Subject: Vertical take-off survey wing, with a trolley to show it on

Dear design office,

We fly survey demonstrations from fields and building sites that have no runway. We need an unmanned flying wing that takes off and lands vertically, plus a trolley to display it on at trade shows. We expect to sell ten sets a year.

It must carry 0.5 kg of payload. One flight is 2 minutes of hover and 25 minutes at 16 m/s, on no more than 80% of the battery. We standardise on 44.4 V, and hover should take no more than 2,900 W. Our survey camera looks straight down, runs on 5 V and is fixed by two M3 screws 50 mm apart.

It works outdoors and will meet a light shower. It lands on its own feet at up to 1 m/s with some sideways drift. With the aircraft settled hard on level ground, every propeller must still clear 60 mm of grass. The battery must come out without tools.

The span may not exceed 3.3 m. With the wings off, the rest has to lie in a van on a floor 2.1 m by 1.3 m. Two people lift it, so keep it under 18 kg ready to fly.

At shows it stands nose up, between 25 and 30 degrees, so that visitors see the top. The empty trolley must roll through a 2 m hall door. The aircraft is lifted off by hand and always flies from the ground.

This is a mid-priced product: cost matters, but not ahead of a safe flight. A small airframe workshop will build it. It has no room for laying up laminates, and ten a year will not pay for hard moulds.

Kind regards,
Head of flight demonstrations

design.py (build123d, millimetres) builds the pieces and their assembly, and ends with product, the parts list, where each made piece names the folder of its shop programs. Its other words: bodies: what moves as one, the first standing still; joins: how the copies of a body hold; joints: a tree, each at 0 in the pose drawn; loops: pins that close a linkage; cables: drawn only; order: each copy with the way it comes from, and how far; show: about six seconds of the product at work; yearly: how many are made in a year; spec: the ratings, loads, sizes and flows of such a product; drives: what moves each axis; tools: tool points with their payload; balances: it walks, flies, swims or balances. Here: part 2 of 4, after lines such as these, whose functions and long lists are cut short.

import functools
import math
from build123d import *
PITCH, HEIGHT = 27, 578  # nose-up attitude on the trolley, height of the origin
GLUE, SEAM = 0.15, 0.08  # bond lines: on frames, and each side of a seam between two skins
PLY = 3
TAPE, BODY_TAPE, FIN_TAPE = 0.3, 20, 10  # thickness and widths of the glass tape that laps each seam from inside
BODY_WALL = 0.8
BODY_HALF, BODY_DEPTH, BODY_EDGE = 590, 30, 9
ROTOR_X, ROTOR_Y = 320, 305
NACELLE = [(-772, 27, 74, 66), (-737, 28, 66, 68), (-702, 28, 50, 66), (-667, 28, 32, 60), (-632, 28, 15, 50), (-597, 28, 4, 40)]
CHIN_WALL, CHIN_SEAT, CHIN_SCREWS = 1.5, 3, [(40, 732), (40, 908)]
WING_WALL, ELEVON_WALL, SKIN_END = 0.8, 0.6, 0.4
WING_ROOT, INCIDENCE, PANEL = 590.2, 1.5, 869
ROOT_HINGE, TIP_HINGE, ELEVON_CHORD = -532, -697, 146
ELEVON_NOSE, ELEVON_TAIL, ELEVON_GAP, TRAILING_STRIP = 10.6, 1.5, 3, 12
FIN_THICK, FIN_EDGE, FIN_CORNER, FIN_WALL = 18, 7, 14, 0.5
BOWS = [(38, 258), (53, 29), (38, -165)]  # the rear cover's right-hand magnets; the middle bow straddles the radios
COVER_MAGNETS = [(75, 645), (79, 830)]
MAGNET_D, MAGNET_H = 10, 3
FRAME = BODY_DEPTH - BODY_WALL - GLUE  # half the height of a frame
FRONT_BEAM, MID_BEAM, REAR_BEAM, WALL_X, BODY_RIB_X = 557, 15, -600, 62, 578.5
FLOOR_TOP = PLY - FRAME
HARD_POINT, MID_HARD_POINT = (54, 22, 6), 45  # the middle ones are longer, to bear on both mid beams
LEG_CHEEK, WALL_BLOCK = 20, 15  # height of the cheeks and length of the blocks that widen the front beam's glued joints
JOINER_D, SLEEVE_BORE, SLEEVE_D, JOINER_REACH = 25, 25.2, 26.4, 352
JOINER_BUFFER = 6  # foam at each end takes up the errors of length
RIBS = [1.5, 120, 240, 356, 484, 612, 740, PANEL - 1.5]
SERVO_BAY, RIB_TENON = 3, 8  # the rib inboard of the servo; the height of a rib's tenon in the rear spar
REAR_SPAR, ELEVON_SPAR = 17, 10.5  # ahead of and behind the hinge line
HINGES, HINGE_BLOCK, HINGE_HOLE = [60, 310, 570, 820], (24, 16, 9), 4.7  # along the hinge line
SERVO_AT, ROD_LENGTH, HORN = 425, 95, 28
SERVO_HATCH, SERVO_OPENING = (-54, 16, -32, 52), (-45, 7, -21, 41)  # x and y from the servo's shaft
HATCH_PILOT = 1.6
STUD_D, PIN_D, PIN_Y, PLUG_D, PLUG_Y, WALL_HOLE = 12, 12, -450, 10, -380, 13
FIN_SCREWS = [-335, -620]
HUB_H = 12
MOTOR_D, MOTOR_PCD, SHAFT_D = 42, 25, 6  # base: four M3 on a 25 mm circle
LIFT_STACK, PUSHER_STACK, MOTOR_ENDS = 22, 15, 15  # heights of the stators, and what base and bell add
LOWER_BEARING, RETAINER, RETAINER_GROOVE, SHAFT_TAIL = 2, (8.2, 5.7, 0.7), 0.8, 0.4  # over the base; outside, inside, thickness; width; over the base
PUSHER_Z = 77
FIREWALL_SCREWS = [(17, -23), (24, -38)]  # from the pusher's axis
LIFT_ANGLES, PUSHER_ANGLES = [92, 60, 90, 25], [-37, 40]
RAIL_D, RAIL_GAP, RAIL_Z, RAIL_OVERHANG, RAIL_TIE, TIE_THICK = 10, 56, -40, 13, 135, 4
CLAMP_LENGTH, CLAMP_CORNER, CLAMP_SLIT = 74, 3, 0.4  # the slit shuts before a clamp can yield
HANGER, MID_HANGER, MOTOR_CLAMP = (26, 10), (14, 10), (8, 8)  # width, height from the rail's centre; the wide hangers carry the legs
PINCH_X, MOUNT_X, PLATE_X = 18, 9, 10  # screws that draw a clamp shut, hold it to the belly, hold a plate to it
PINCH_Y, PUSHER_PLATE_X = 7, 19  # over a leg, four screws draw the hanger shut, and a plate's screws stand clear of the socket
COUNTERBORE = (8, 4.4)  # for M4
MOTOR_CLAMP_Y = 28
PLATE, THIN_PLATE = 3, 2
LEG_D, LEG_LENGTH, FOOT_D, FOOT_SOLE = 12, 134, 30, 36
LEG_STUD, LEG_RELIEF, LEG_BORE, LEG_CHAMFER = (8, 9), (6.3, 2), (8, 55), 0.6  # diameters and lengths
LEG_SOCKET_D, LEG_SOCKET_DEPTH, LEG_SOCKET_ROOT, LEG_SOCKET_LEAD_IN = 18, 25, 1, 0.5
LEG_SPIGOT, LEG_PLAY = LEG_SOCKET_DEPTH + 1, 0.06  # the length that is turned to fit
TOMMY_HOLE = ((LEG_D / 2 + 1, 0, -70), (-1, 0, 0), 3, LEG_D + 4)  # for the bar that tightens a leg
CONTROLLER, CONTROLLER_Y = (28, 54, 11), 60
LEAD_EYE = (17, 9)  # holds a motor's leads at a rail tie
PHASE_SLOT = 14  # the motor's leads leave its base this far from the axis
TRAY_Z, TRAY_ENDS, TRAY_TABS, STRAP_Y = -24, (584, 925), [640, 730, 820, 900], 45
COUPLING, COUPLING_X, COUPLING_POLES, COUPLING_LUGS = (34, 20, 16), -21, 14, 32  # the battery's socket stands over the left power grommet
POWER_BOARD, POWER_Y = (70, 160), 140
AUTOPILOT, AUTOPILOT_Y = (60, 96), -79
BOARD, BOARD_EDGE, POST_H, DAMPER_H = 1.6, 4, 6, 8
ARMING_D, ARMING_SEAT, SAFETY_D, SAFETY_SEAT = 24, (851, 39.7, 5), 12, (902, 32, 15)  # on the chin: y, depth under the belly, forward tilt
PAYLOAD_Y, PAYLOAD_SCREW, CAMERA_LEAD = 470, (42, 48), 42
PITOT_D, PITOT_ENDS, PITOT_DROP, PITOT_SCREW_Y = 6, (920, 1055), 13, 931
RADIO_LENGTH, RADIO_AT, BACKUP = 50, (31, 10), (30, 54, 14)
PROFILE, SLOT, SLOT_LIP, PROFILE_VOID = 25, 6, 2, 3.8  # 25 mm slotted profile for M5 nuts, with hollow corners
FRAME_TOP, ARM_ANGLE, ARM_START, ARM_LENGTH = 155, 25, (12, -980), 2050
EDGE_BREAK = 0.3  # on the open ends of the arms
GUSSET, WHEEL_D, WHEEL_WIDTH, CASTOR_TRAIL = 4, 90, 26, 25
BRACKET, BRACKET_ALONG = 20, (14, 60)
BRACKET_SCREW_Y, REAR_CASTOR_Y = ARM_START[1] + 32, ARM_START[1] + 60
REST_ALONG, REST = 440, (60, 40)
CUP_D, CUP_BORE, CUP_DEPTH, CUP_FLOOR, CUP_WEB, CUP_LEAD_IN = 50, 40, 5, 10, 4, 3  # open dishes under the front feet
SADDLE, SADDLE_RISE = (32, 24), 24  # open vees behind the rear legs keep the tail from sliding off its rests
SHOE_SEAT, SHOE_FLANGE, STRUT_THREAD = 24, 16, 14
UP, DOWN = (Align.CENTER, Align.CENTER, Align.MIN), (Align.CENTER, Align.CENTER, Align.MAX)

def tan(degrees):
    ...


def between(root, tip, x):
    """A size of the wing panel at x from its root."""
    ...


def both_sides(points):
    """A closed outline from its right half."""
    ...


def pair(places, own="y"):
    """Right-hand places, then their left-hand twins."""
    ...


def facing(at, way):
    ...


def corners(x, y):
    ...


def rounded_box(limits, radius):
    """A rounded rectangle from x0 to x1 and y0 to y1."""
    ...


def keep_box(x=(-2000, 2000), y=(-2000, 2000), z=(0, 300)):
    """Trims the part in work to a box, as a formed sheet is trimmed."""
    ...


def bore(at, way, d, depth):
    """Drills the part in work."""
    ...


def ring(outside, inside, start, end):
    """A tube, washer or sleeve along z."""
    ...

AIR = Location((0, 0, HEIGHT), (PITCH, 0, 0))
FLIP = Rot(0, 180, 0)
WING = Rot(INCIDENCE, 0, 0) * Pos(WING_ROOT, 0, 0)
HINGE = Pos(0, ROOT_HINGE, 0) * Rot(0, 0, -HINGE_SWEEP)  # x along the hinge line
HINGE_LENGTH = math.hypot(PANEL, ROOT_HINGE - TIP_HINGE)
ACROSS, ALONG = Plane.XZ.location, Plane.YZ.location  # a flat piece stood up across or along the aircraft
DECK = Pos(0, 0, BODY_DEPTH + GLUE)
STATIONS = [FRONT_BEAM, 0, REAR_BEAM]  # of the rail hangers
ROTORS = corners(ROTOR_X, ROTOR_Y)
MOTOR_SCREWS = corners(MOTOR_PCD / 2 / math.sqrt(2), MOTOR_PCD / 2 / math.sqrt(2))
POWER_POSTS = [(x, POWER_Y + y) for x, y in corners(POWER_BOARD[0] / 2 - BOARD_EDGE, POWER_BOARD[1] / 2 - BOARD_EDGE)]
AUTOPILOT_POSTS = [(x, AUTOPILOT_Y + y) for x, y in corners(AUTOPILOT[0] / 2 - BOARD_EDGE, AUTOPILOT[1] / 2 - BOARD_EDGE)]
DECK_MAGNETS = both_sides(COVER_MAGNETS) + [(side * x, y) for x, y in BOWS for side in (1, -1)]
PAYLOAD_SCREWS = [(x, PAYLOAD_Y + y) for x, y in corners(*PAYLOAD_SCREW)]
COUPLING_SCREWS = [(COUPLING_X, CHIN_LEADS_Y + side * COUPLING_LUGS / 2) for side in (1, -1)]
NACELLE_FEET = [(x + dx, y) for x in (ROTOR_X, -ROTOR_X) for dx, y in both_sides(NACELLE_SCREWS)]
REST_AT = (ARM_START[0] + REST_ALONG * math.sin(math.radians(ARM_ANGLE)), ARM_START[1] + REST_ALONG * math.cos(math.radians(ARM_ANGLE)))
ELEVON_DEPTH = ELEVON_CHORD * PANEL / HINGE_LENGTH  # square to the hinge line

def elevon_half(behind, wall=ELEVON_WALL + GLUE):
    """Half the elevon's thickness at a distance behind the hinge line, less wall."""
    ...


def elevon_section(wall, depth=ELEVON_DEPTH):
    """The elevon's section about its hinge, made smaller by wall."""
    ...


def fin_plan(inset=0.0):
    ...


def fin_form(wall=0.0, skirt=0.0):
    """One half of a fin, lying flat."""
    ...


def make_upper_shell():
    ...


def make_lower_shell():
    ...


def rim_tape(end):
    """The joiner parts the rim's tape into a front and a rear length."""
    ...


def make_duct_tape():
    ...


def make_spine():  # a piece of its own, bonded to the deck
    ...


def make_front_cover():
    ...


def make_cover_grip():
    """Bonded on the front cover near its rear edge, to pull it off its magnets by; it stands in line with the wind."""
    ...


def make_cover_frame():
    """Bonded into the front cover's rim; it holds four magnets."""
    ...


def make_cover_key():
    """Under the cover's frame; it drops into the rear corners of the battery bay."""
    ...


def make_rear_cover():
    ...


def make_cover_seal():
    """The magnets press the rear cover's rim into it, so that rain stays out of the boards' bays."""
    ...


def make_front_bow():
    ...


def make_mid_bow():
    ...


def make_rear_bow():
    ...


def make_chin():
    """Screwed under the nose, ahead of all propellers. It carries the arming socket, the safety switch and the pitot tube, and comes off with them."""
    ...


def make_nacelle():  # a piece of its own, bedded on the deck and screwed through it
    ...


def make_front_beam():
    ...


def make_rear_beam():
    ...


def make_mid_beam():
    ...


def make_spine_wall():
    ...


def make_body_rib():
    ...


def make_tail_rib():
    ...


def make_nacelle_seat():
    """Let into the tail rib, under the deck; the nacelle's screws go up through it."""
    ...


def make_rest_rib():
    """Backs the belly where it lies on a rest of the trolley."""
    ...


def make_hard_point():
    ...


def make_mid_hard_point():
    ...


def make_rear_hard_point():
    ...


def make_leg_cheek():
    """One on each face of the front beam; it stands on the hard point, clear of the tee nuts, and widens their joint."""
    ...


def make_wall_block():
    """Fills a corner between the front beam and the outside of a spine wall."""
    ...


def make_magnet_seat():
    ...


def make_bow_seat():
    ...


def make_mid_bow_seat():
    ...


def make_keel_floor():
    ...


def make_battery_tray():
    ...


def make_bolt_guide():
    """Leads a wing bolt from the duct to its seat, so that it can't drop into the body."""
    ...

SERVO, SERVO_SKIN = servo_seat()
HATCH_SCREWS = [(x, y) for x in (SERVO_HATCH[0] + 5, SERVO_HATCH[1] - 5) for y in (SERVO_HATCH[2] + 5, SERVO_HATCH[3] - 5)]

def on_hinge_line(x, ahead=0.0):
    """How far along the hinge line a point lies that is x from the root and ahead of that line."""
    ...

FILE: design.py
def make_servo_frame():
    """Spans from rib to rib, bonded to both and to the lower skin; the hatch is screwed to it."""
    ends, sides = (SERVO_HATCH[2] - 3, SERVO_HATCH[3] + 3), (RIBS[SERVO_BAY] + PLY / 2 + GLUE, RIBS[SERVO_BAY + 1] - PLY / 2 - GLUE)
    inboard, outboard = ([(on_hinge_line(x, ROD_LENGTH + y) - SERVO_AT, y) for y in ends] for x in sides)
    with BuildPart() as part:
        with BuildSketch():
            Polygon(*outboard, *inboard[::-1], align=None)
            add(rounded_box(SERVO_OPENING, 4), mode=Mode.SUBTRACT)
            with Locations(HATCH_SCREWS):
                Circle(HATCH_PILOT / 2, mode=Mode.SUBTRACT)
        extrude(amount=PLY, both=True)
    return part.part


SERVO_LUGS = [(y, z) for y in (-14, 34) for z in (5, -5)]  # standard servo: four holes on 48 x 10
SERVO_LUG_X = (-15, -12.5)
HATCH_TOP, HATCH = -SERVO_SKIN - 0.1, 1.8


def servo_hatch(mirrored):
    with BuildPart() as part:
        with BuildSketch(Plane.XY.offset(HATCH_TOP)):
            add(rounded_box(SERVO_HATCH, 5))
            Rectangle(6, 28, mode=Mode.SUBTRACT)
            with Locations(HATCH_SCREWS):
                Circle(1.3, mode=Mode.SUBTRACT)
        extrude(amount=-HATCH)
        with BuildSketch(Plane.XY.offset(HATCH_TOP)):
            with Locations([(SERVO_LUG_X[0] - 5, y) for y in (-14.5, 34.5)]):
                Rectangle(10, 8)
        extrude(amount=9 - HATCH_TOP)
        # Ribs carry the posts' load out to the screws
        with BuildSketch(Plane.XY.offset(HATCH_TOP)):
            with Locations([(sum(SERVO_HATCH[:2]) / 2, y) for y in (-16.5, 36.5)]):
                Rectangle(SERVO_OPENING[1] - SERVO_OPENING[0] - 4, 4)
        extrude(amount=-10 - HATCH_TOP)
        for y, z in SERVO_LUGS:
            bore((SERVO_LUG_X[0], y, z), (-1, 0, 0), 2.3, 10)
        if mirrored:
            mirror(about=Plane.YZ, mode=Mode.REPLACE)
    return part.part


def make_right_servo_hatch():
    return servo_hatch(False)


def make_left_servo_hatch():
    return servo_hatch(True)


# ---------------------------------------------------------------- Elevon and fin

HORN_FOOT = (-ELEVON_SPAR - PLY / 2, -44)


def elevon_ends():
    """Trims the part in work, which lies about the hinge line, to the elevon's two ends."""
    for x, keep in ((ELEVON_GAP, Keep.TOP), (PANEL - ELEVON_GAP, Keep.BOTTOM)):
        split(bisect_by=Plane(HINGE.inverse() * Plane.YZ.offset(x).location), keep=keep)


def elevon_skin(mirrored, wall=ELEVON_WALL):
    """One sheet, rolled round the hinge line, with a notch for each hinge and a slot for the horn."""
    with BuildPart() as part:
        with BuildSketch(Plane.YZ):
            add(elevon_section(0))
            add(elevon_section(wall, ELEVON_DEPTH + 1), mode=Mode.SUBTRACT)
        extrude(amount=HINGE_LENGTH + 40, both=True)
        elevon_ends()
        with BuildSketch(Plane.XZ):
            with Locations([(x, 0) for x in HINGES]):
                RectangleRounded(10, 13, 2)
        extrude(amount=-2 * ELEVON_NOSE, mode=Mode.SUBTRACT)
        extrude(rounded_box((SERVO_AT - 2, SERVO_AT + 2, HORN_FOOT[1] - 2, HORN_FOOT[0] + 2), 1.6), 20, dir=(0, 0, -1), mode=Mode.SUBTRACT)
        if mirrored:
            mirror(about=Plane.YZ, mode=Mode.REPLACE)
    return part.part


def make_right_elevon_skin():
    return elevon_skin(False)


def make_left_elevon_skin():
    return elevon_skin(True)


def elevon_wedge(front, rear):
    """The outline of what fills the elevon between two distances behind the hinge line."""
    return [(-rear, -elevon_half(rear)), (-front, -elevon_half(front)), (-front, elevon_half(front)), (-rear, elevon_half(rear))]


def make_trailing_strip():
    """Both edges of the elevon's skin are bonded onto it."""
    with BuildPart() as part:
        with BuildSketch(Plane.YZ):
            Polygon(*elevon_wedge(ELEVON_DEPTH - TRAILING_STRIP, ELEVON_DEPTH), align=None)
        extrude(amount=HINGE_LENGTH + 40)
        elevon_ends()
    return part.part


def make_elevon_spar():
    with BuildPart() as part:
        with BuildSketch():
            with Locations((HINGE_LENGTH / 2 + 2, 0)):
                Rectangle(HINGE_LENGTH - 16, 2 * elevon_half(ELEVON_SPAR + PLY / 2))
            with Locations([(x, 0) for x in HINGES]):
                Circle(HINGE_HOLE / 2, mode=Mode.SUBTRACT)
        extrude(amount=PLY / 2, both=True)
    return part.part


def make_elevon_rib():
    with BuildPart() as part:
        with BuildSketch():
            Polygon(*elevon_wedge(ELEVON_SPAR + PLY / 2, 120), align=None)
        extrude(amount=PLY / 2, both=True)
    return part.part


def make_elevon_end_rib():
    with BuildPart() as part:
        with BuildSketch():
            with Locations((-0.3, 0)):
                add(elevon_section(ELEVON_WALL + GLUE, ELEVON_DEPTH - TRAILING_STRIP))
        extrude(amount=PLY / 2, both=True)
    return part.part


def make_horn():
    front, rear = HORN_FOOT
    with BuildPart() as part:
        with BuildSketch() as plan:
            Polygon((front, 5), (rear, 4), (rear, -9), (-3, -HORN - 4), (3, -HORN + 3), (front, -11), align=None)
            with Locations((0, -HORN)):
                Circle(5)
                Circle(1.6, mode=Mode.SUBTRACT)
        extrude(amount=PLATE / 2, both=True)
    return part.part


def fin_half(mirrored):
    with BuildPart() as part:
        add(fin_form())
        add(fin_form(FIN_WALL, 8), mode=Mode.SUBTRACT)
        keep_box(z=(SEAM, 100))
        for y in FIN_SCREWS:
            bore((y, 0, 0), (0, 0, 1), 4.5, FIN_THICK)
        if mirrored:
            mirror(about=Plane.YZ, mode=Mode.REPLACE)
    return part.part


def make_right_fin_half():
    return fin_half(False)


def make_left_fin_half():
    return fin_half(True)


def make_fin_tape():
    with BuildPart() as part:
        add(fin_form(FIN_WALL + GLUE))
        keep_box(z=(0, FIN_TAPE / 2))
        add(fin_form(FIN_WALL + GLUE + TAPE, 8), mode=Mode.SUBTRACT)
        mirror(about=Plane.XY)
    return part.part


FIN_ROOM = FIN_THICK - 2 * FIN_WALL


def make_fin_core():
    with BuildPart() as part:
        with BuildSketch():
            add(fin_plan(FIN_EDGE + 1))
            add(fin_plan(FIN_EDGE + 17), mode=Mode.SUBTRACT)
            with Locations((-620, 125)):
                Rectangle(16, 280, rotation=30)
            with Locations([(y, 4) for y in FIN_SCREWS]):
                Circle(16)
            with Locations([(y, 0) for y in FIN_SCREWS]):
                Circle(8.1, mode=Mode.SUBTRACT)
        extrude(amount=FIN_ROOM / 2 - GLUE, both=True)
    return part.part


def make_fin_spacer():
    with BuildPart() as part:
        Cylinder(8, FIN_ROOM - 2 * GLUE)
        Cylinder(2.25, FIN_ROOM, mode=Mode.SUBTRACT)
    return part.part


# ---------------------------------------------------------------- Rails, mounts and legs


def mirrored_holes(*holes):
    return [(at_x, at_y, *rest) for x, y, *rest in holes for at_x in sorted({x, -x}) for at_y in sorted({y, -y})]


# Holes of the clamps: x, y, diameter, tapped or not, and the face that is counterbored
HANGER_HOLES = mirrored_holes((PINCH_X, PINCH_Y, 4, True, None), (MOUNT_X, 0, 4.5, False, "slit"))
HANGER_CAP_HOLES = mirrored_holes((PINCH_X, PINCH_Y, 4.5, False, "back"), (PUSHER_PLATE_X, 0, 3, True, None), (0, 0, LEG_STUD[0], True, None))
MID_HANGER_HOLES = mirrored_holes((PINCH_X, 0, 4, True, None), (MOUNT_X, 0, 4.5, False, "slit"))
MID_HANGER_CAP_HOLES = mirrored_holes((PINCH_X, 0, 4.5, False, "back"), (PLATE_X, 0, 3, True, None))
MOTOR_CLAMP_HOLES = mirrored_holes((PINCH_X, 0, 3, True, None), (PLATE_X, 0, 3, True, None))
MOTOR_CAP_HOLES = mirrored_holes((PINCH_X, 0, 3.4, False, None))


def rail_clamp(sizes, holes):
    """Half a clamp across both rails; z = 0 is the rails' centre."""
    width, height = sizes
    with BuildPart() as part:
        with BuildSketch(Plane.XZ) as side:
            with Locations((0, CLAMP_SLIT / 2)):
                Rectangle(CLAMP_LENGTH, height - CLAMP_SLIT / 2, align=(Align.CENTER, Align.MIN))
            fillet(side.vertices().group_by(Axis.Y)[-1], CLAMP_CORNER)
            with GridLocations(RAIL_GAP, 0, 2, 1):
                Circle(RAIL_D / 2, mode=Mode.SUBTRACT)
        extrude(amount=width / 2, both=True)
        for x, y, d, _, sunk in holes:
            bore((x, y, 0), (0, 0, 1), d, height)
            if sunk:
                bore((x, y, height - COUNTERBORE[1] if sunk == "back" else CLAMP_SLIT / 2), (0, 0, 1), *COUNTERBORE)
    return part.part


def make_rail_hanger():
    return rail_clamp(HANGER, HANGER_HOLES)


def make_rail_hanger_cap():
    """It carries a leg in its socket."""
    with BuildPart() as part:
        add(rail_clamp(HANGER, HANGER_CAP_HOLES))
        with BuildSketch(Plane.XY.offset(HANGER[1])):
            Circle(LEG_SOCKET_D / 2)
            Circle(LEG_D / 2, mode=Mode.SUBTRACT)
        extrude(amount=LEG_SOCKET_DEPTH)
        rounds = part.edges().filter_by(GeomType.CIRCLE)
        fillet(rounds.filter_by(lambda edge: abs(edge.radius - LEG_SOCKET_D / 2) < 0.01).sort_by(Axis.Z)[0], LEG_SOCKET_ROOT)
        chamfer(part.faces().sort_by(Axis.Z)[-1].edges(), LEG_SOCKET_LEAD_IN)
    return part.part


def make_mid_rail_hanger():
    return rail_clamp(MID_HANGER, MID_HANGER_HOLES)


def make_mid_rail_hanger_cap():
    return rail_clamp(MID_HANGER, MID_HANGER_CAP_HOLES)


def make_motor_clamp():
    return rail_clamp(MOTOR_CLAMP, MOTOR_CLAMP_HOLES)


def make_motor_clamp_cap():
    return rail_clamp(MOTOR_CLAMP, MOTOR_CAP_HOLES)


def make_rail_tie():
    with BuildPart() as part:
        with BuildSketch() as plan:
            Rectangle(RAIL_GAP, 7)
            with GridLocations(RAIL_GAP, 0, 2, 1):
                Circle(RAIL_D / 2 + 3)
            SlotOverall(LEAD_EYE[0] + 6, LEAD_EYE[1] + 6)
            fillet(plan.vertices().filter_by(lambda v: abs(abs(v.Y) - 3.5) < 0.01), 2)
            SlotOverall(*LEAD_EYE, mode=Mode.SUBTRACT)
            with GridLocations(RAIL_GAP, 0, 2, 1):
                Circle(RAIL_D / 2 + 0.1, mode=Mode.SUBTRACT)
        extrude(amount=TIE_THICK / 2, both=True)
    return part.part


def make_motor_plate():
    with BuildPart() as part:
        with BuildSketch():
            RectangleRounded(MOTOR_D, 2 * MOTOR_CLAMP_Y + 12, 5)
            Circle(7, mode=Mode.SUBTRACT)
            with GridLocations(0, 2 * PHASE_SLOT, 1, 2):
                SlotOverall(13, 5, mode=Mode.SUBTRACT)
            with Locations(MOTOR_SCREWS + corners(PLATE_X, MOTOR_CLAMP_Y)):
                Circle(1.7, mode=Mode.SUBTRACT)
        extrude(amount=PLATE)
    return part.part


def controller_plate(seats, half, opening, screw_x):
    reach = CONTROLLER_Y + CONTROLLER[1] / 2 - 8
    with BuildPart() as part:
        with BuildSketch():
            add(rounded_box((-half, half, -reach, reach if 1 in seats else HANGER[0] / 2), 5))
            Circle(opening / 2 + 0.2, mode=Mode.SUBTRACT)
            with GridLocations(2 * screw_x, 0, 2, 1):
                Circle(1.7, mode=Mode.SUBTRACT)
            for side in seats:
                with Locations((0, side * CONTROLLER_Y)):
                    with GridLocations(CONTROLLER[0] + 1.2, 0, 2, 1):
                        RectangleRounded(3, 7, 1, mode=Mode.SUBTRACT)
        extrude(amount=THIN_PLATE)
    return part.part


def make_lift_controller_plate():
    return controller_plate((1, -1), 20, LEG_D, PLATE_X)


def make_pusher_controller_plate():
    return controller_plate((-1,), PUSHER_PLATE_X + 5, LEG_SOCKET_D + 2 * LEG_SOCKET_ROOT, PUSHER_PLATE_X)


def make_leg():  # its stud is set with thread lock
    with BuildPart() as part:
        Cylinder(LEG_D / 2, LEG_LENGTH, align=DOWN)
        add(ring(LEG_D, LEG_D - LEG_PLAY, -LEG_SPIGOT, 0), mode=Mode.SUBTRACT)
        chamfer(part.faces().sort_by(Axis.Z)[-1].edges(), LEG_SOCKET_LEAD_IN)
        Cylinder(LEG_STUD[0] / 2, LEG_STUD[1], align=UP)
        ends = part.edges().filter_by(GeomType.CIRCLE).sort_by(Axis.Z)
        chamfer([ends[0], ends[-1]], LEG_CHAMFER)
        add(ring(LEG_D, LEG_RELIEF[0], 0, LEG_RELIEF[1]), mode=Mode.SUBTRACT)
        bore(*TOMMY_HOLE)
        bore((0, 0, -LEG_LENGTH), (0, 0, 1), *LEG_BORE)
        with Locations((0, 0, LEG_BORE[1] - LEG_LENGTH)):
            Cone(LEG_BORE[0] / 2, 0, 0.3 * LEG_BORE[0], align=UP, mode=Mode.SUBTRACT)
    return part.part


CAMERA_SCREWS = [(25, 0), (-25, 0)]


def make_payload_plate():
    with BuildPart() as part:
        with BuildSketch():
            RectangleRounded(2 * PAYLOAD_SCREW[0] + 18, 2 * PAYLOAD_SCREW[1] + 18, 8)
            with Locations(corners(*PAYLOAD_SCREW)):
                Circle(2.25, mode=Mode.SUBTRACT)
            with Locations(CAMERA_SCREWS):
                Circle(1.5, mode=Mode.SUBTRACT)
            with Locations((0, CAMERA_LEAD + 10)):
                RectangleRounded(44, 48, 8, mode=Mode.SUBTRACT)
            with Locations((0, -37)):
                RectangleRounded(56, 22, 8, mode=Mode.SUBTRACT)
        extrude(amount=PLATE)
    return part.part


def bare_board(size):
    with BuildPart() as part:
        with BuildSketch():
            RectangleRounded(*size, 3)
            with GridLocations(size[0] - 2 * BOARD_EDGE, size[1] - 2 * BOARD_EDGE, 2, 2):
                Circle(1.6, mode=Mode.SUBTRACT)
        extrude(amount=BOARD)
    return part.part


def make_power_board():
    return bare_board(POWER_BOARD)


def make_autopilot_board():
    return bare_board(AUTOPILOT)


# ---------------------------------------------------------------- Trolley

FRAME_Z = FRAME_TOP - PROFILE / 2
SOLE_Z = RAIL_Z - HANGER[1] - LEG_LENGTH - FOOT_SOLE
FRONT_FOOT, REAR_FOOT = (AIR * Pos(ROTOR_X, y, SOLE_Z) for y in (FRONT_BEAM, REAR_BEAM))
ARM = Pos(*ARM_START, FRAME_Z) * Rot(0, 0, -ARM_ANGLE)  # y along the right arm
STRUT_RUN = (FRONT_FOOT.position.Z - FRAME_TOP) / math.cos(math.radians(PITCH))  # from the sole to the top of the bar
BAR_Y = (FRONT_FOOT * Pos(0, 0, -STRUT_RUN)).position.Y
STRUT_LENGTH = STRUT_RUN - CUP_FLOOR - SHOE_SEAT
CORNER_ALONG = (BAR_Y - ARM_START[1]) / math.cos(math.radians(ARM_ANGLE))  # where the bar's centre line meets the arm's
CORNER_X = (ARM * Pos(0, CORNER_ALONG, 0)).position.X
BAR_HALF = CORNER_X - PROFILE / 2 / math.cos(math.radians(ARM_ANGLE))
SADDLE_AT = REAR_FOOT * Pos(0, 0, (FRAME_TOP + SADDLE_RISE - REAR_FOOT.position.Z) / math.cos(math.radians(PITCH)))  # on the leg's axis
SADDLE_ALONG = round((ARM.inverse() * SADDLE_AT).position.Y) - 10
REAR_GUSSET_NUTS, FRONT_GUSSET_NUTS, SADDLE_NUTS = [30, 90], [CORNER_ALONG - 90, CORNER_ALONG - 20], [SADDLE_ALONG - 28, SADDLE_ALONG + 28]
BAR_GUSSET_NUTS, SHOE_NUTS = [CORNER_X - 115, CORNER_X - 50], [ROTOR_X - 28, ROTOR_X + 28]
CASTORS = [(0, REAR_CASTOR_Y), (CORNER_X - 52, BAR_Y - 34), (52 - CORNER_X, BAR_Y - 34)]
CASTOR_TOP = FRAME_TOP - PROFILE - GUSSET
CASTOR_ANGLES = [115, 110, 110]


def on_arm(along, across=0):
    """A point of the right arm in the plan."""
    at = (ARM * Pos(across, along, 0)).position
    return at.X, at.Y


def profile_section():
    half = PROFILE / 2
    with BuildSketch(mode=Mode.PRIVATE) as section:
        Rectangle(PROFILE, PROFILE)
        Circle(2.1, mode=Mode.SUBTRACT)
        with PolarLocations(0, 4):
            Polygon(*both_sides([(2.8, 4.2), (6.5, 7.9), (6.5, half - SLOT_LIP), (SLOT / 2, half - SLOT_LIP), (SLOT / 2, half)]), align=None, mode=Mode.SUBTRACT)
        fillet(section.vertices().filter_by(lambda v: min(abs(v.X), abs(v.Y)) > half - 0.1), 1.5)
        with GridLocations(19, 19, 2, 2):
            RectangleRounded(PROFILE_VOID, PROFILE_VOID, 0.8, mode=Mode.SUBTRACT)
    return section.sketch


def make_trolley_arm():
    with BuildPart() as part:
        extrude(profile_section(), ARM_LENGTH)
        chamfer(part.faces().filter_by(Plane.XY).edges(), EDGE_BREAK)
    return part.part


def make_trolley_bar():
    with BuildPart() as part:
        extrude(profile_section(), BAR_HALF + PROFILE, both=True)
        for end in (1, -1):
            split(bisect_by=Plane((0, 0, end * BAR_HALF), z_dir=(-tan(ARM_ANGLE), 0, -end)))
    return part.part


def make_trolley_strut():  # M5 in its upper end
    with BuildPart() as part:
        extrude(profile_section(), STRUT_LENGTH)
        bore((0, 0, STRUT_LENGTH), (0, 0, -1), 5, STRUT_THREAD)
    return part.part


def gusset(outline, screws, castor):
    with BuildPart() as part:
        with BuildSketch() as plan:
            Polygon(*outline, align=None)
            fillet(plan.vertices(), 4)
            with Locations(screws):
                Circle(2.75, mode=Mode.SUBTRACT)
            with Locations(castor):
                Circle(5.25, mode=Mode.SUBTRACT)
        extrude(amount=GUSSET)
    return part.part


def make_rear_gusset():
    screws = both_sides([on_arm(along) for along in REAR_GUSSET_NUTS] + [(0, BRACKET_SCREW_Y)])
    return gusset(both_sides([on_arm(18, 11), on_arm(104, 11), on_arm(104, -11), (14, CASTORS[0][1] + 18)]), screws, CASTORS[0])


def make_corner_bracket():
    """Stands on the rear gusset between the arms and sets their angle; its hollow front clears the castor's nut."""
    with BuildPart() as part:
        with BuildSketch():
            Polygon(*both_sides([on_arm(along, -PROFILE / 2 - 0.1) for along in BRACKET_ALONG]), align=None)
            with Locations(CASTORS[0]):
                Circle(16, mode=Mode.SUBTRACT)
            with Locations((0, BRACKET_SCREW_Y)):
                Circle(2.5, mode=Mode.SUBTRACT)
        extrude(amount=BRACKET)
    return part.part


def make_front_gusset():
    screws = [on_arm(along) for along in FRONT_GUSSET_NUTS] + [(x, BAR_Y) for x in BAR_GUSSET_NUTS]
    end = BAR_GUSSET_NUTS[0] - 14
    outline = [on_arm(CORNER_ALONG - 104, -11), on_arm(CORNER_ALONG - 104, 11), on_arm(CORNER_ALONG + 16, 11), (end, BAR_Y + 11), (end, BAR_Y - 11)]
    return gusset(outline, screws, CASTORS[1])


def make_strut_shoe():
    """Stands on the bar at z = 0 and takes the strut's lower end."""
    with BuildPart() as part:
        with BuildSketch(Plane.XY.rotated((PITCH, 0, 0)).offset(-10)):
            RectangleRounded(PROFILE + 8, PROFILE + 8, 4)
        extrude(amount=SHOE_SEAT + 50)
        keep_box()
        with BuildSketch():
            RectangleRounded(SHOE_NUTS[1] - SHOE_NUTS[0] + 18, PROFILE, 4)
            with GridLocations(SHOE_NUTS[1] - SHOE_NUTS[0], 0, 2, 1):
                Circle(2.75, mode=Mode.SUBTRACT)
        extrude(amount=SHOE_FLANGE)
        for x in SHOE_NUTS:
            bore((x - ROTOR_X, 0, 6), (0, 0, 1), 10, SHOE_FLANGE)
        with BuildSketch(Plane.XY.rotated((PITCH, 0, 0)).offset(SHOE_SEAT)):
            RectangleRounded(PROFILE + 0.4, PROFILE + 0.4, 1.5)
        extrude(amount=50, mode=Mode.SUBTRACT)
        chamfer(part.faces().sort_by(Axis.Z)[-1].inner_wires()[0].edges(), 1)
        bore((Rot(PITCH, 0, 0) * Pos(PROFILE, 0, SHOE_SEAT + 25)).position, (-1, 0, 0), 5.5, PROFILE)
    return part.part


def make_front_cup():
    with BuildPart() as part:
        Cylinder(CUP_D / 2, CUP_FLOOR + CUP_DEPTH, align=UP)
        bore((0, 0, CUP_FLOOR), (0, 0, 1), CUP_BORE, CUP_DEPTH)
        chamfer(part.faces().sort_by(Axis.Z)[-1].inner_wires()[0].edges(), CUP_LEAD_IN)
        bore((0, 0, CUP_WEB), (0, 0, 1), 10, CUP_FLOOR)
        bore((0, 0, 0), (0, 0, 1), 5.5, CUP_WEB)
    return part.part


def leg_saddle(mirrored):
    """In the plan of the trolley, standing on the arm at z = 0."""
    seat, (width, depth) = Plane(Pos(0, 0, -FRAME_TOP) * SADDLE_AT), SADDLE
    x, y, apex = seat.origin.X, seat.origin.Y, -LEG_D / math.sqrt(2)
    with BuildPart() as part:
        with BuildSketch(seat.offset(6)):
            add(rounded_box((-width / 2, width / 2, 4 - depth, 4), 2))
        extrude(amount=-2 * SADDLE_RISE)
        keep_box()
        with BuildSketch():
            Polygon(on_arm(SADDLE_NUTS[0] - 9, -12), on_arm(SADDLE_NUTS[0] - 9, 12), (x + width / 2, y - 20), (x + width / 2, y + 10), (x - width / 2, y + 14),
                    on_arm(SADDLE_NUTS[1] + 9, 12), on_arm(SADDLE_NUTS[1] + 9, -12), align=None)
            with Locations([on_arm(along) for along in SADDLE_NUTS]):
                Circle(2.75, mode=Mode.SUBTRACT)
        extrude(amount=6)
        with BuildSketch(seat):
            Polygon((0, apex), (width / 2, apex + width / 2), (width / 2, depth), (-width / 2, depth), (-width / 2, apex + width / 2), align=None)
        extrude(amount=2 * SADDLE_RISE, both=True, mode=Mode.SUBTRACT)
        if mirrored:
            mirror(about=Plane.YZ, mode=Mode.REPLACE)
    return part.part


def make_right_leg_saddle():
    return leg_saddle(False)


def make_left_leg_saddle():
    return leg_saddle(True)


def make_tail_rest():
    """Stands across an arm; the belly lies on it."""
    belly = Plane(Pos(0, -REST_AT[1], -FRAME_TOP) * AIR * Pos(0, 0, -BODY_DEPTH))
    with BuildPart() as part:
        with BuildSketch():
            RectangleRounded(*REST, 8)
        extrude(amount=FRAME_TOP)
        split(bisect_by=belly, keep=Keep.BOTTOM)
        with BuildSketch(Plane.XY.offset(6)):
            RectangleRounded(REST[0] - 10, REST[1] - 10, 3)
        extrude(amount=FRAME_TOP, mode=Mode.SUBTRACT)
        bore((0, 0, 0), (0, 0, 1), 5.5, 6)
    return part.part


# ---------------------------------------------------------------- Bought parts


def propeller(diameter, pitch, widest, hand):
    """Two twisted blades on a hub that stands on z = 0. hand 1 turns anticlockwise, seen from the nut."""
    with BuildPart() as part:
        for share, chord, thick in [(0.035, 0.35, 8), (0.13, 0.5, 6.5), (0.25, 0.82, 5), (0.4, 1, 4), (0.58, 0.93, 3.2), (0.76, 0.73, 2.4), (0.91, 0.48, 1.6), (1, 0.22, 1)]:
            r = share * diameter / 2
            twist = min(math.degrees(math.atan(pitch / (2 * math.pi * r))), 12 + pitch / 12)
            with BuildSketch(Plane.YZ.offset(r)):
                with Locations((0, HUB_H / 2)):
                    Ellipse(chord * widest / 2, thick / 2, rotation=-twist)
        blade = loft()
        add(blade.rotate(Axis.Z, 180))
        add(ring(24, SHAFT_D + 0.1, 0, HUB_H))
        if hand > 0:
            mirror(about=Plane.XZ, mode=Mode.REPLACE)
    return part.part


def turned(*outline):
    with BuildPart() as part:
        with BuildSketch(Plane.XZ):
            Polygon(*outline, align=None)
        revolve(axis=Axis.Z)
    return part.part


def case(width, length, height, radius=3):
    """The outside of an electronic unit, standing on z = 0."""
    with BuildPart() as part:
        with BuildSketch():
            RectangleRounded(width, length, radius)
        extrude(amount=height)
    return part.part


def stator_teeth():
    with BuildSketch(mode=Mode.PRIVATE) as teeth:
        Circle(17.4)
        Circle(16.2, mode=Mode.SUBTRACT)
        with PolarLocations(17, 12, 15):
            Rectangle(4, 1.8, mode=Mode.SUBTRACT)
        with PolarLocations(12.5, 12):
            Rectangle(8, 3)
        Circle(9.5)
    return teeth.sketch

def motor_stator(stack):
    with BuildPart() as part:
        Cylinder(19, 5, align=UP)
        Cylinder(8, stack + 9, align=UP)
        extrude(Plane.XY.offset(8) * stator_teeth(), stack)
        for d, start, depth in [(11, 0, stack + 9), (13, 0, 7), (13, stack + 4, 5)]:
            bore((0, 0, start), (0, 0, 1), d, depth)
        for x, y in MOTOR_SCREWS:
            bore((x, y, 0), (0, 0, 1), 3, 5)
    return part.part


def motor_winding(stack):
    with BuildPart() as part:
        with BuildSketch(Plane.XY.offset(6)):
            with PolarLocations(13, 12):
                RectangleRounded(5.6, 5.8, 0.8)
        extrude(amount=stack + 4)
        add(ring(23, 20, 6, 7.5))
        extrude(Plane.XY.offset(8) * stator_teeth(), stack, mode=Mode.SUBTRACT)
    return part.part


def motor_magnet_ring(stack):
    with BuildPart() as part:
        add(ring(MOTOR_D, 39, 5.5, stack + 9))
        with BuildSketch(Plane.XY.offset(8)):
            with PolarLocations(18.7, 14):
                Rectangle(1.8, 6.6)
        extrude(amount=stack)
    return part.part


SHAFT_END = MOTOR_ENDS + HUB_H + 10  # less the stack


def motor_bell(stack):
    cap = [(SHAFT_D / 2, 9), (4, 9), (4, 11.5), (17.5, 11), (19.5, 9), (MOTOR_D / 2, 9), (MOTOR_D / 2, 11), (18, 13.5),
           (9, 14), (9, MOTOR_ENDS), (SHAFT_D / 2, MOTOR_ENDS), (SHAFT_D / 2, SHAFT_END), (0, SHAFT_END)]
    with BuildPart() as part:
        add(turned((0, SHAFT_TAIL), (SHAFT_D / 2, SHAFT_TAIL), *[(r, stack + z) for r, z in cap]))
        add(ring(RETAINER[0], RETAINER[1], LOWER_BEARING - RETAINER_GROOVE, LOWER_BEARING), mode=Mode.SUBTRACT)
        with PolarLocations(13.8, 6):
            Cylinder(4, 2 * (stack + MOTOR_ENDS), mode=Mode.SUBTRACT)
    return part.part


def motor_retaining_ring():  # its gap and lugs are left off
    outside, inside, thick = RETAINER
    return ring(outside, inside, LOWER_BEARING - thick, LOWER_BEARING)


def make_servo():
    """Case of a 40 x 20 servo; its shaft lies along x."""
    with BuildPart() as part:
        with BuildSketch(Plane.YZ.offset(-42)):
            add(rounded_box((-10, 30, -10, 10), 2))
        extrude(amount=37)
        with BuildSketch(Plane.YZ.offset(SERVO_LUG_X[0])):
            add(rounded_box((-17.5, 37.5, -9.5, 9.5), 2))
            with Locations(SERVO_LUGS):
                Circle(1.7, mode=Mode.SUBTRACT)
        extrude(amount=SERVO_LUG_X[1] - SERVO_LUG_X[0])
        bore((-5, 0, 0), (-1, 0, 0), 6.06, 8)
    return part.part


def make_servo_arm():
    with BuildPart() as part:
        with BuildSketch(Plane.YZ):
            Circle(6)
            Polygon((-5, 0), (-4, -HORN), (4, -HORN), (5, 0), align=None)
            with Locations((0, -HORN)):
                Circle(4.5)
                Circle(1.6, mode=Mode.SUBTRACT)
        extrude(amount=PLATE / 2, both=True)
        with BuildSketch(Plane.YZ):
            Circle(3)
        extrude(amount=-12.9)
    return part.part


BALL_R, BALL_WIDTH, LINK_LENGTH = 3.5, 7, 20


def make_link_ball():
    with BuildPart() as part:
        Sphere(BALL_R)
        Cylinder(2.4, BALL_WIDTH)
        Cylinder(1.5, 2 * BALL_WIDTH, mode=Mode.SUBTRACT)
    return part.part


def make_ball_link():
    """Its eye lies about z, its shank along x."""
    with BuildPart() as part:
        Cylinder(5.5, 4)
        with BuildSketch(Plane.YZ.offset(5)):
            Circle(2.6)
        extrude(amount=LINK_LENGTH - 5)
        Sphere(BALL_R + 0.03, mode=Mode.SUBTRACT)
        bore((LINK_LENGTH, 0, 0), (-1, 0, 0), 3, 12)
    return part.part


def hinge_half(fork):
    """Half a pinned hinge about x. The fork's shank points to -y, the tongue's to +y; each has a collar for its spar."""
    way, collar = (-1, ELEVON_SPAR - PLY / 2) if fork else (1, REAR_SPAR - PLY / 2)
    with BuildPart() as part:
        with BuildSketch(Plane.YZ):
            Circle(3)
            with Locations((way * 3, 0)):
                Rectangle(6, 4.5)
        extrude(amount=3.5 if fork else 1.4, both=True)
        for d, start, length in [(4.5, 4.5, collar + PLY + HINGE_BLOCK[2] - 4.5), (7, collar - 1.5, 1.5)]:
            add(Solid.make_cylinder(d / 2, length, Plane((0, way * start, 0), z_dir=(0, way, 0))))
        if fork:
            Box(3, 7, 8, mode=Mode.SUBTRACT)
            Cylinder(1, 7, rotation=(0, 90, 0))
        else:
            bore((-2, 0, 0), (1, 0, 0), 2.06, 4)
    return part.part


def loop(width, height, band, thick):
    """A strap or tie round a width and a height, lying across y with its inside bottom on z = 0."""
    with BuildPart() as part:
        with BuildSketch(Plane.XZ):
            with Locations((0, height / 2)):
                RectangleRounded(width + 2 * thick, height + 2 * thick, thick)
                Rectangle(width, height, mode=Mode.SUBTRACT)
        extrude(amount=band / 2, both=True)
    return part.part


def make_camera():
    with BuildPart() as part:
        add(case(62, 24, 2))
        add(case(38, 38, 30, 5))
        Cylinder(11, 44, align=UP)
        for x, y in CAMERA_SCREWS:
            bore((x, y, 0), (0, 0, 1), 3.4, 2)
    return part.part


def make_battery_socket():
    """Its mouth is on top."""
    with BuildPart() as part:
        add(case(*COUPLING, 2))
        add(case(12, COUPLING_LUGS + 12, 3, 5))
        with Locations((0, 0, COUPLING[2])):
            Box(28, 14, 20, mode=Mode.SUBTRACT)
        with GridLocations(0, COUPLING_LUGS, 1, 2):
            Cylinder(2.25, 6, mode=Mode.SUBTRACT)
    return part.part


def make_battery_plug():
    with BuildPart() as part:
        add(case(*COUPLING[:2], 12, 2))
        Box(28.04, 14.04, 9, align=DOWN)
    return part.part


def make_arming_socket():
    with BuildPart() as part:
        Cylinder(ARMING_D / 2, 26, align=UP)
        Cylinder(ARMING_D / 2 + 5, 2, align=DOWN)
        with Locations((0, 0, -2)):
            Box(10, 20, 14, align=UP, mode=Mode.SUBTRACT)
    return part.part


def make_arming_plug():
    with BuildPart() as part:
        with Locations((0, 0, 12)):
            Box(10, 20, 24, align=DOWN)
        with BuildSketch(Plane.YZ):
            with Locations((0, -17)):
                Circle(11)
                Circle(6, mode=Mode.SUBTRACT)
        extrude(amount=3, both=True)
    return part.part


def make_slot_nut():
    """Lies along y under the lips of a slot whose face is z = 0."""
    with BuildPart() as part:
        with BuildSketch(Plane.XZ):
            Polygon(*both_sides([(4.4, -6), (5.8, -4.6), (5.8, -SLOT_LIP), (2.9, -SLOT_LIP), (2.9, -0.8)]), align=None)
        extrude(amount=6, both=True)
        bore((0, 0, 0), (0, 0, -1), 5, 7)
    return part.part


def make_castor_fork():
    """Its wheel trails along x; z = 0 is the underside of the gusset."""
    axle = WHEEL_D / 2 - CASTOR_TOP
    with BuildPart() as part:
        with BuildSketch(Plane.XZ):
            Polygon((-22, -17), (-20, -38), (CASTOR_TRAIL - 9, axle - 3), (CASTOR_TRAIL + 9, axle), (24, -17), align=None)
            with Locations((CASTOR_TRAIL, axle)):
                Circle(11)
        extrude(amount=WHEEL_WIDTH / 2 + 4, both=True)
        with Locations((0, 0, -20)):
            Box(200, WHEEL_WIDTH + 3, 200, align=DOWN, mode=Mode.SUBTRACT)
        add(ring(46, 0, -20, -8.1))
        bore((0, 0, -8), (0, 0, -1), 12.06, 13)
        with BuildSketch(Plane.XZ):
            with Locations((CASTOR_TRAIL, axle)):
                Circle(4)
        extrude(amount=WHEEL_WIDTH / 2 + 10, both=True)
        # Brake pedal
        with BuildSketch(Plane.XZ.offset(-WHEEL_WIDTH / 2 - 4)):
            with Locations((CASTOR_TRAIL, axle)):
                SlotOverall(64, 12, rotation=35)
        extrude(amount=-3)
    return part.part


def make_castor_wheel():
    with BuildPart() as part:
        Cylinder(WHEEL_D / 2, WHEEL_WIDTH)
        fillet(part.edges().filter_by(GeomType.CIRCLE), 8)
        for side in (1, -1):
            add(ring(60, 20, side * WHEEL_WIDTH / 2 - 4, side * WHEEL_WIDTH / 2 + 4), mode=Mode.SUBTRACT)
        Cylinder(9, WHEEL_WIDTH + 2.6)
        Cylinder(4.04, 2 * WHEEL_WIDTH, mode=Mode.SUBTRACT)
    return part.part


def make_castor_stem():
    return turned((0, -20), (6, -20), (6, -8), (21, -8), (21, -3), (12, -3), (12, 0), (5, 0), (5, 18), (0, 18))


def make_tee_nut():
    """Its barrel hangs under z = 0; the prongs are left off"""
    return turned((2, -3), (2.75, -3), (2.75, 0), (6.5, 0), (6.5, 1), (2, 1))


def make_root_socket():
    return turned((0, -8), (5, -8), (5, 8), (3.5, 8), (3.5, 1), (0, 1))


def make_root_plug():
    return turned((0, -10.5), (3.5, -10.5), (3.5, -4), (5, -4), (5, 12), (0, 12))


def make_wing_sleeve():
    depth = JOINER_REACH + JOINER_BUFFER
    return turned((SLEEVE_BORE / 2, 0), (SLEEVE_D / 2, 0), (SLEEVE_D / 2, depth + 2.5), (0, depth + 2.5), (0, depth), (SLEEVE_BORE / 2, depth))


def make_rubber_foot():
    """Two hollow bulges under a socket for the leg."""
    r, leg = FOOT_D / 2, LEG_D / 2 + 0.03
    with BuildPart() as part:
        with BuildSketch(Plane.XZ):
            with BuildLine():
                for radius in (r, r - 4):
                    for start in (0, 16):
                        ThreePointArc((radius - 3, start), (radius, start + 8), (radius - 3, start + 16))
                Line((r - 7, 0), (r - 3, 0))
                Polyline((r - 3, 32), (leg + 3, FOOT_SOLE + 4), (leg + 2, FOOT_SOLE + 14), (leg, FOOT_SOLE + 14), (leg, FOOT_SOLE), (0, FOOT_SOLE), (0, 32), (r - 7, 32))
            make_face()
        revolve(axis=Axis.Z)
    return part.part


def make_grommet():
    return turned((7.5, -2), (12.5, -2), (12.5, 0), (10, 0), (10, BODY_WALL), (10.6, BODY_WALL), (10, BODY_WALL + 2.5), (7.5, BODY_WALL + 2.5))


def make_eye_grommet():
    with BuildPart() as part:
        for grow, start, thick in [(3, -TIE_THICK / 2 - 1.5, 1.5), (0, -TIE_THICK / 2, TIE_THICK), (1.2, TIE_THICK / 2, 1)]:
            with BuildSketch(Plane.XY.offset(start)):
                SlotOverall(LEAD_EYE[0] + grow, LEAD_EYE[1] + grow)
                SlotOverall(LEAD_EYE[0] - 4, LEAD_EYE[1] - 4, mode=Mode.SUBTRACT)
            extrude(amount=thick)
    return part.part


def make_safety_switch():
    return turned((0, -5), (4, -5), (4, -2), (8, -2), (8, 0), (SAFETY_D / 2, 0), (SAFETY_D / 2, 20), (0, 20))


def make_damper():
    return turned((0, -5), (1.5, -5), (1.5, 0), (4, 0), (4, DAMPER_H), (1.5, DAMPER_H), (1.5, 2), (0, 2))


HEADS = {"ISO4762": {3: (5.5, 3, 2.5), 4: (7, 4, 3), 5: (8.5, 5, 4)}, "ISO7380": {3: (5.7, 1.65, 2), 4: (7.6, 2.2, 2.5), 5: (9.5, 2.75, 3)},
         "TAPPING": {2.2: (4.2, 1.8, 1.5), 2.9: (5.5, 2.4, 2)}}  # diameter, height, key


@functools.cache
def screw(standard, d, length):
    across, high, key = HEADS[standard][d]
    with BuildPart() as part:
        Cylinder(across / 2, high, align=UP)
        fillet(part.edges().sort_by(Axis.Z)[-1], 0.3 if standard == "ISO4762" else 0.7 * high)
        Cylinder(d / 2, length, align=DOWN)
        with BuildSketch(Plane.XY.offset(high)):
            RegularPolygon(key / 2, 6, major_radius=False)
        extrude(amount=-high / 2, mode=Mode.SUBTRACT)
    return part.part


def make_pitot_screw():
    """Set screw M3 x 8, ISO 4026."""
    with BuildPart() as part:
        Cylinder(1.5, 8, align=DOWN)
        chamfer(part.edges().sort_by(Axis.Z)[0], 0.35)
        with BuildSketch():
            RegularPolygon(0.75, 6, major_radius=False)
        extrude(amount=-3, mode=Mode.SUBTRACT)
    return part.part


def nut(d, flats, hexagon, height):
    with BuildPart() as part:
        with BuildSketch():
            RegularPolygon(flats / 2, 6, major_radius=False)
        extrude(amount=hexagon)
        Cylinder(0.46 * flats, height, align=UP)
        bore((0, 0, 0), (0, 0, 1), d, height)
    return part.part


# ---------------------------------------------------------------- Where the copies stand
# Lists are in the aircraft's frame, right side first; those of the trolley are on the floor.


def both_wings(places, own="y"):
    """Places in the right panel as places in the aircraft, with their twins in the left."""
    return pair([WING * place for place in (places if isinstance(places, list) else [places])], own)


MOTOR_PLATE_Z = RAIL_Z - MOTOR_CLAMP[1] - PLATE
HANGER_BOTTOM = RAIL_Z - HANGER[1]
MOTOR_PLATES = [Pos(x, y, MOTOR_PLATE_Z) for x, y in ROTORS]
FIREWALLS = [Pos(x, NACELLE[0][0], PUSHER_Z) * Rot(90, 0, 0) for x in (ROTOR_X, -ROTOR_X)]
MOTORS = [place * Pos(0, 0, PLATE) for place in MOTOR_PLATES + FIREWALLS]
STACKS = [LIFT_STACK] * 4 + [PUSHER_STACK] * 2
HUBS = [place * Rot(0, 0, angle) * Pos(0, 0, stack + MOTOR_ENDS) for place, angle, stack in zip(MOTORS, LIFT_ANGLES + PUSHER_ANGLES, STACKS)]
HANDS = [-1, 1, 1, -1, 1, -1]  # 1 turns anticlockwise, seen from its nut
MOTOR_CLAMPS = [Pos(x, y + dy, RAIL_Z) for x, y in ROTORS for dy in (MOTOR_CLAMP_Y, -MOTOR_CLAMP_Y)]
HANGERS = [Pos(x, y, RAIL_Z) for x in (ROTOR_X, -ROTOR_X) for y in STATIONS]
MOUNTS = [place * Pos(x, 0, 0) for place in HANGERS for x in (MOUNT_X, -MOUNT_X)]
LEG_HANGERS, MID_HANGERS = ([Pos(x, y, RAIL_Z) for x in (ROTOR_X, -ROTOR_X) for y in stations] for stations in (STATIONS[::2], STATIONS[1:2]))
PINCHES = [place * Pos(x, y, 0) for place in LEG_HANGERS for x, y in corners(PINCH_X, PINCH_Y)] + [place * Pos(x, 0, 0) for place in MID_HANGERS for x in (PINCH_X, -PINCH_X)]
LEGS = [Pos(x, y, HANGER_BOTTOM) for y in (FRONT_BEAM, REAR_BEAM) for x in (ROTOR_X, -ROTOR_X)]
CONTROLLER_TOP = HANGER_BOTTOM - THIN_PLATE
CONTROLLER_SEATS = [(x, math.copysign(CONTROLLER_Y, y)) for x, y in ROTORS] + [(x, REAR_BEAM - CONTROLLER_Y) for x in (ROTOR_X, -ROTOR_X)]
TEE_NUTS = ([place * Pos(0, 0, HARD_POINT[2] - FRAME - RAIL_Z) for place in MOUNTS]
            + [Pos(x, y, FLOOR_TOP) for x, y in PAYLOAD_SCREWS] + both_wings([facing((PANEL - PLY, y, 0), (-1, 0, 0)) for y in FIN_SCREWS])
            + [Pos(x, y, TRAY_Z) * FLIP for x, y in COUPLING_SCREWS])
POSTS = [Pos(x, y, FLOOR_TOP) for x, y in POWER_POSTS + AUTOPILOT_POSTS]
POWER_Z, AUTOPILOT_Z = FLOOR_TOP + POST_H, FLOOR_TOP + POST_H + DAMPER_H
TRAY_TOP = TRAY_Z + PLY
BATTERY_Z = TRAY_TOP + 1
CHIN_AT = FLIP * Pos(0, 0, BODY_DEPTH)
PITOT_SCREW = CHIN_AT * Pos(0, PITOT_SCREW_Y, PITOT_DROP - PITOT_D / 2 - 7) * FLIP
NACELLE_WASHERS = [Pos(x, y, FRAME - PLY) * FLIP for x, y in NACELLE_FEET]
CHIN_WASHERS = [Pos(x, y, BODY_WALL - BODY_DEPTH) for x, y in both_sides(CHIN_SCREWS)]
INSERTS = ([place * Pos(x, y, 0) for place in FIREWALLS for x, y in both_sides(FIREWALL_SCREWS)] + [place * Pos(0, 0, POST_H) for place in POSTS]
           + [DECK * Pos(x, y, 0) * FLIP for x, y in NACELLE_FEET] + [Pos(x, y, -BODY_DEPTH) for x, y in both_sides(CHIN_SCREWS)] + [PITOT_SCREW])
PAYLOAD = Pos(0, PAYLOAD_Y, -BODY_DEPTH - PLATE)
BODY_RIB_INSIDE = BODY_RIB_X - PLY / 2 - WING_ROOT  # seen from the panel
BOLTS = both_wings([facing((BODY_RIB_INSIDE - 1, y, 0), (-1, 0, 0)) for y in (ROTOR_Y, -ROTOR_Y)])
FINS = [Rot(INCIDENCE, 0, 0) * Plane.YZ.offset(side * (WING_ROOT + PANEL + FIN_THICK / 2)).location for side in (1, -1)]
ELEVON_ENDS = [Pos(x, between(ROOT_HINGE, TIP_HINGE, x), 0) * ALONG for x in (ELEVON_GAP + PLY / 2, PANEL - ELEVON_GAP - PLY / 2)]
HINGE_BLOCKS = [HINGE * Pos(x, y + math.copysign(PLY + HINGE_BLOCK[2], y) / 2, 0) * ACROSS for y in (REAR_SPAR, -ELEVON_SPAR) for x in HINGES]
ARM_EYE, HORN_EYE = (HINGE * Pos(SERVO_AT + (PLATE + BALL_WIDTH) / 2, y, -HORN) for y in (ROD_LENGTH, 0))
EYES = both_wings([eye * ALONG for eye in (ARM_EYE, HORN_EYE)])
LINKS = both_wings([ARM_EYE * ALONG * Rot(0, 0, 180), HORN_EYE * ALONG])
SERVOS = both_wings(SERVO, "z")
RADIOS = pair(Pos(*RADIO_AT, BODY_DEPTH), "x")

ARMS = pair(ARM * Rot(-90, 0, 0), "x")
ARM_NUTS = pair([ARM * Pos(0, along, -PROFILE / 2) * FLIP for along in REAR_GUSSET_NUTS + FRONT_GUSSET_NUTS]
                + [ARM * Pos(0, along, PROFILE / 2) for along in SADDLE_NUTS + [REST_ALONG]])
BAR_NUTS = pair([Pos(x, BAR_Y, FRAME_TOP - PROFILE) * Rot(0, 0, 90) * FLIP for x in BAR_GUSSET_NUTS] + [Pos(x, BAR_Y, FRAME_TOP) * Rot(0, 0, 90) for x in SHOE_NUTS])
STRUTS = pair(FRONT_FOOT * Pos(0, 0, SHOE_SEAT - STRUT_RUN), "x")
STRUT_NUTS = [place * Pos(PROFILE / 2, 0, 25) * Rot(90, 0, 0) * Rot(0, 90, 0) for place in STRUTS]
SLOT_NUTS = ARM_NUTS + BAR_NUTS + STRUT_NUTS
UNDER = [k for k, place in enumerate(SLOT_NUTS) if Plane(place).z_dir.Z < -0.5]  # those that hold gussets
OVER = [k for k, place in enumerate(SLOT_NUTS) if Plane(place).z_dir.Z > 0.5]
SWIVELS = [Pos(x, y, CASTOR_TOP) * Rot(0, 0, angle) for (x, y), angle in zip(CASTORS, CASTOR_ANGLES)]
AXLES = [place * Pos(CASTOR_TRAIL, 0, WHEEL_D / 2 - CASTOR_TOP) * Rot(90, 0, 0) for place in SWIVELS]


def copies(piece, places, frame=AIR):
    return [frame * place * piece for place in places]


def on_floor(piece, places):
    return copies(piece, places, Location())


if __name__ == "__main__":
    bearing_seats = [place * Pos(0, 0, z) for place, stack in zip(MOTORS, STACKS) for z in (LOWER_BEARING, stack + 4)]
    magnet, insert = ring(MAGNET_D, 0, 0, MAGNET_H), ring(4, 3, -6, 0)
    assembly = Compound(children=[
        # Trolley
        *on_floor(make_trolley_arm(), ARMS),  # Trolley arm
        Plane((0, BAR_Y, FRAME_Z), x_dir=(0, -1, 0), z_dir=(1, 0, 0)) * make_trolley_bar(),  # Trolley bar-1
        *on_floor(make_trolley_strut(), STRUTS),  # Trolley strut
        Pos(0, 0, CASTOR_TOP) * make_rear_gusset(),  # Rear gusset-1
        Pos(0, 0, CASTOR_TOP + GUSSET) * make_corner_bracket(),  # Corner bracket-1
        *on_floor(make_front_gusset(), [Pos(0, 0, CASTOR_TOP), Pos(0, 0, CASTOR_TOP + GUSSET) * FLIP]),  # Front gusset
        *on_floor(make_strut_shoe(), [Pos(x, BAR_Y, FRAME_TOP) for x in (ROTOR_X, -ROTOR_X)]),  # Strut shoe
        *on_floor(make_front_cup(), pair(FRONT_FOOT * Pos(0, 0, -CUP_FLOOR))),  # Front cup
        Pos(0, 0, FRAME_TOP) * make_right_leg_saddle(),  # Right leg saddle-1
        Pos(0, 0, FRAME_TOP) * make_left_leg_saddle(),  # Left leg saddle-1
        *on_floor(make_tail_rest(), pair(Pos(*REST_AT, FRAME_TOP), "x")),  # Tail rest
        *on_floor(make_slot_nut(), SLOT_NUTS),  # Slot nut
        *on_floor(screw("ISO7380", 5, 10), [SLOT_NUTS[k] * Pos(0, 0, GUSSET) for k in UNDER] + [place * Pos(0, 0, 4) for place in STRUT_NUTS] + [Pos(0, BRACKET_SCREW_Y, CASTOR_TOP) * FLIP]),  # Gusset screw
        *on_floor(screw("ISO4762", 5, 12), [SLOT_NUTS[k] * Pos(0, 0, 6) for k in OVER] + pair(FRONT_FOOT * Pos(0, 0, CUP_WEB - CUP_FLOOR))),  # Cup screw
        *on_floor(make_castor_stem(), SWIVELS),  # Castor stem
        *on_floor(make_castor_fork(), SWIVELS),  # Castor fork
        *on_floor(make_castor_wheel(), AXLES),  # Castor wheel
        *on_floor(nut(10, 16, 8.4, 11.4), [Pos(x, y, CASTOR_TOP + GUSSET) for x, y in CASTORS]),  # Castor nut
        # Skins of the body
        AIR * make_upper_shell(),  # Upper shell-1
        AIR * FLIP * make_lower_shell(),  # Lower shell-1
        AIR * rim_tape(1),  # Front rim tape-1
        AIR * rim_tape(-1),  # Rear rim tape-1
        *copies(make_duct_tape(), [Pos(x, y, 0) * turn for (x, y), turn in zip(ROTORS, (Location(), Rot(0, 0, 180), Rot(180, 0, 0), FLIP))]),  # Duct tape
        AIR * DECK * make_spine(),  # Spine-1
        AIR * DECK * make_front_cover(),  # Front cover-1
        AIR * DECK * make_cover_grip(),  # Cover grip-1
        AIR * DECK * make_cover_frame(),  # Cover frame-1
        AIR * DECK * make_cover_key(),  # Cover key-1
        AIR * DECK * make_rear_cover(),  # Rear cover-1
        AIR * Pos(0, 0, BODY_DEPTH) * make_cover_seal(),  # Cover seal-1
        AIR * DECK * make_front_bow(),  # Front bow-1
        AIR * DECK * make_mid_bow(),  # Mid bow-1
        AIR * DECK * make_rear_bow(),  # Rear bow-1
        *copies(magnet, [DECK * Pos(x, y, 0) for x, y in DECK_MAGNETS]),  # Cover magnet
        *copies(magnet, [DECK * Pos(x, y, -MAGNET_H) for x, y in DECK_MAGNETS]),  # Deck magnet
        *copies(make_magnet_seat(), [Pos(x, y, FRAME) for x, y in both_sides(COVER_MAGNETS)]),  # Magnet seat
        *copies(make_bow_seat(), [Pos(0, y, FRAME) for _, y in BOWS[::2]]),  # Bow seat
        AIR * Pos(0, BOWS[1][1], FRAME) * make_mid_bow_seat(),  # Mid bow seat-1
        AIR * CHIN_AT * make_chin(),  # Chin-1
        *copies(make_nacelle(), pair(Pos(ROTOR_X, 0, 0) * DECK, "x")),  # Nacelle
        *copies(ring(7, 3.2, 0, 0.5), NACELLE_WASHERS + CHIN_WASHERS),  # Washer
        *copies(screw("ISO4762", 3, 10), [place * Pos(0, 0, 0.5) for place in NACELLE_WASHERS]),  # Nacelle screw
        *copies(screw("ISO4762", 3, 6), [place * Pos(0, 0, 0.5) for place in CHIN_WASHERS]),  # Chin screw
        # Frames of the body
        AIR * Pos(0, FRONT_BEAM, 0) * ACROSS * make_front_beam(),  # Front beam-1
        *copies(make_mid_beam(), [Pos(0, y, 0) * ACROSS for y in (MID_BEAM, -MID_BEAM)]),  # Mid beam
        AIR * Pos(0, REAR_BEAM, 0) * ACROSS * make_rear_beam(),  # Rear beam-1
        *copies(make_spine_wall(), pair(Pos(WALL_X, 0, 0) * ALONG, "z")),  # Spine wall
        *copies(make_body_rib(), pair(Pos(BODY_RIB_X, 0, 0) * ALONG, "z")),  # Body rib
        *copies(make_tail_rib(), pair(Pos(ROTOR_X, 0, 0) * ALONG, "z")),  # Tail rib
        *copies(make_nacelle_seat(), [Pos(x, 0, FRAME) for x in (ROTOR_X, -ROTOR_X)]),  # Nacelle seat
        *copies(make_rest_rib(), pair(Pos(REST_AT[0], 0, 0) * ALONG, "z")),  # Rest rib
        *copies(make_hard_point(), [Pos(x, FRONT_BEAM, -FRAME) for x in (ROTOR_X, -ROTOR_X)]),  # Hard point
        *copies(make_mid_hard_point(), [Pos(x, 0, -FRAME) for x in (ROTOR_X, -ROTOR_X)]),  # Mid hard point
        *copies(make_rear_hard_point(), [Pos(x, REAR_BEAM, -FRAME) for x in (ROTOR_X, -ROTOR_X)]),  # Rear hard point
        *copies(make_leg_cheek(), [Pos(x, FRONT_BEAM + end * 2 * PLY, HARD_POINT[2] - FRAME) * ACROSS for x in (ROTOR_X, -ROTOR_X) for end in (1, -1)]),  # Leg cheek
        *copies(make_wall_block(), [Pos(side * (WALL_X + 1.5 * PLY), FRONT_BEAM + end * (PLY + WALL_BLOCK / 2), 0) * ALONG for side in (1, -1) for end in (1, -1)]),  # Wall block
        AIR * Pos(0, 0, -FRAME) * make_keel_floor(),  # Keel floor-1
        AIR * Pos(0, 0, TRAY_Z) * make_battery_tray(),  # Battery tray-1
        *copies(make_tee_nut(), TEE_NUTS),  # Tee nut
        AIR * ALONG * ring(SLEEVE_D, SLEEVE_BORE, -BODY_RIB_X - 3, BODY_RIB_X + 3),  # Body sleeve-1
        AIR * ALONG * ring(JOINER_D, JOINER_D - 2, -WING_ROOT - JOINER_REACH, WING_ROOT + JOINER_REACH),  # Wing joiner-1
        *copies(ring(10, 5.3, 0, 1), [place * Pos(0, 0, -1) for place in BOLTS]),  # Wing bolt washer
        *copies(make_bolt_guide(), [place * Pos(0, 0, -1) for place in BOLTS]),  # Bolt guide
        *copies(screw("ISO4762", 5, 16), BOLTS),  # Wing bolt
        *copies(make_root_socket(), both_wings(Pos(BODY_RIB_INSIDE + 1, PLUG_Y, 0) * ALONG)),  # Root socket
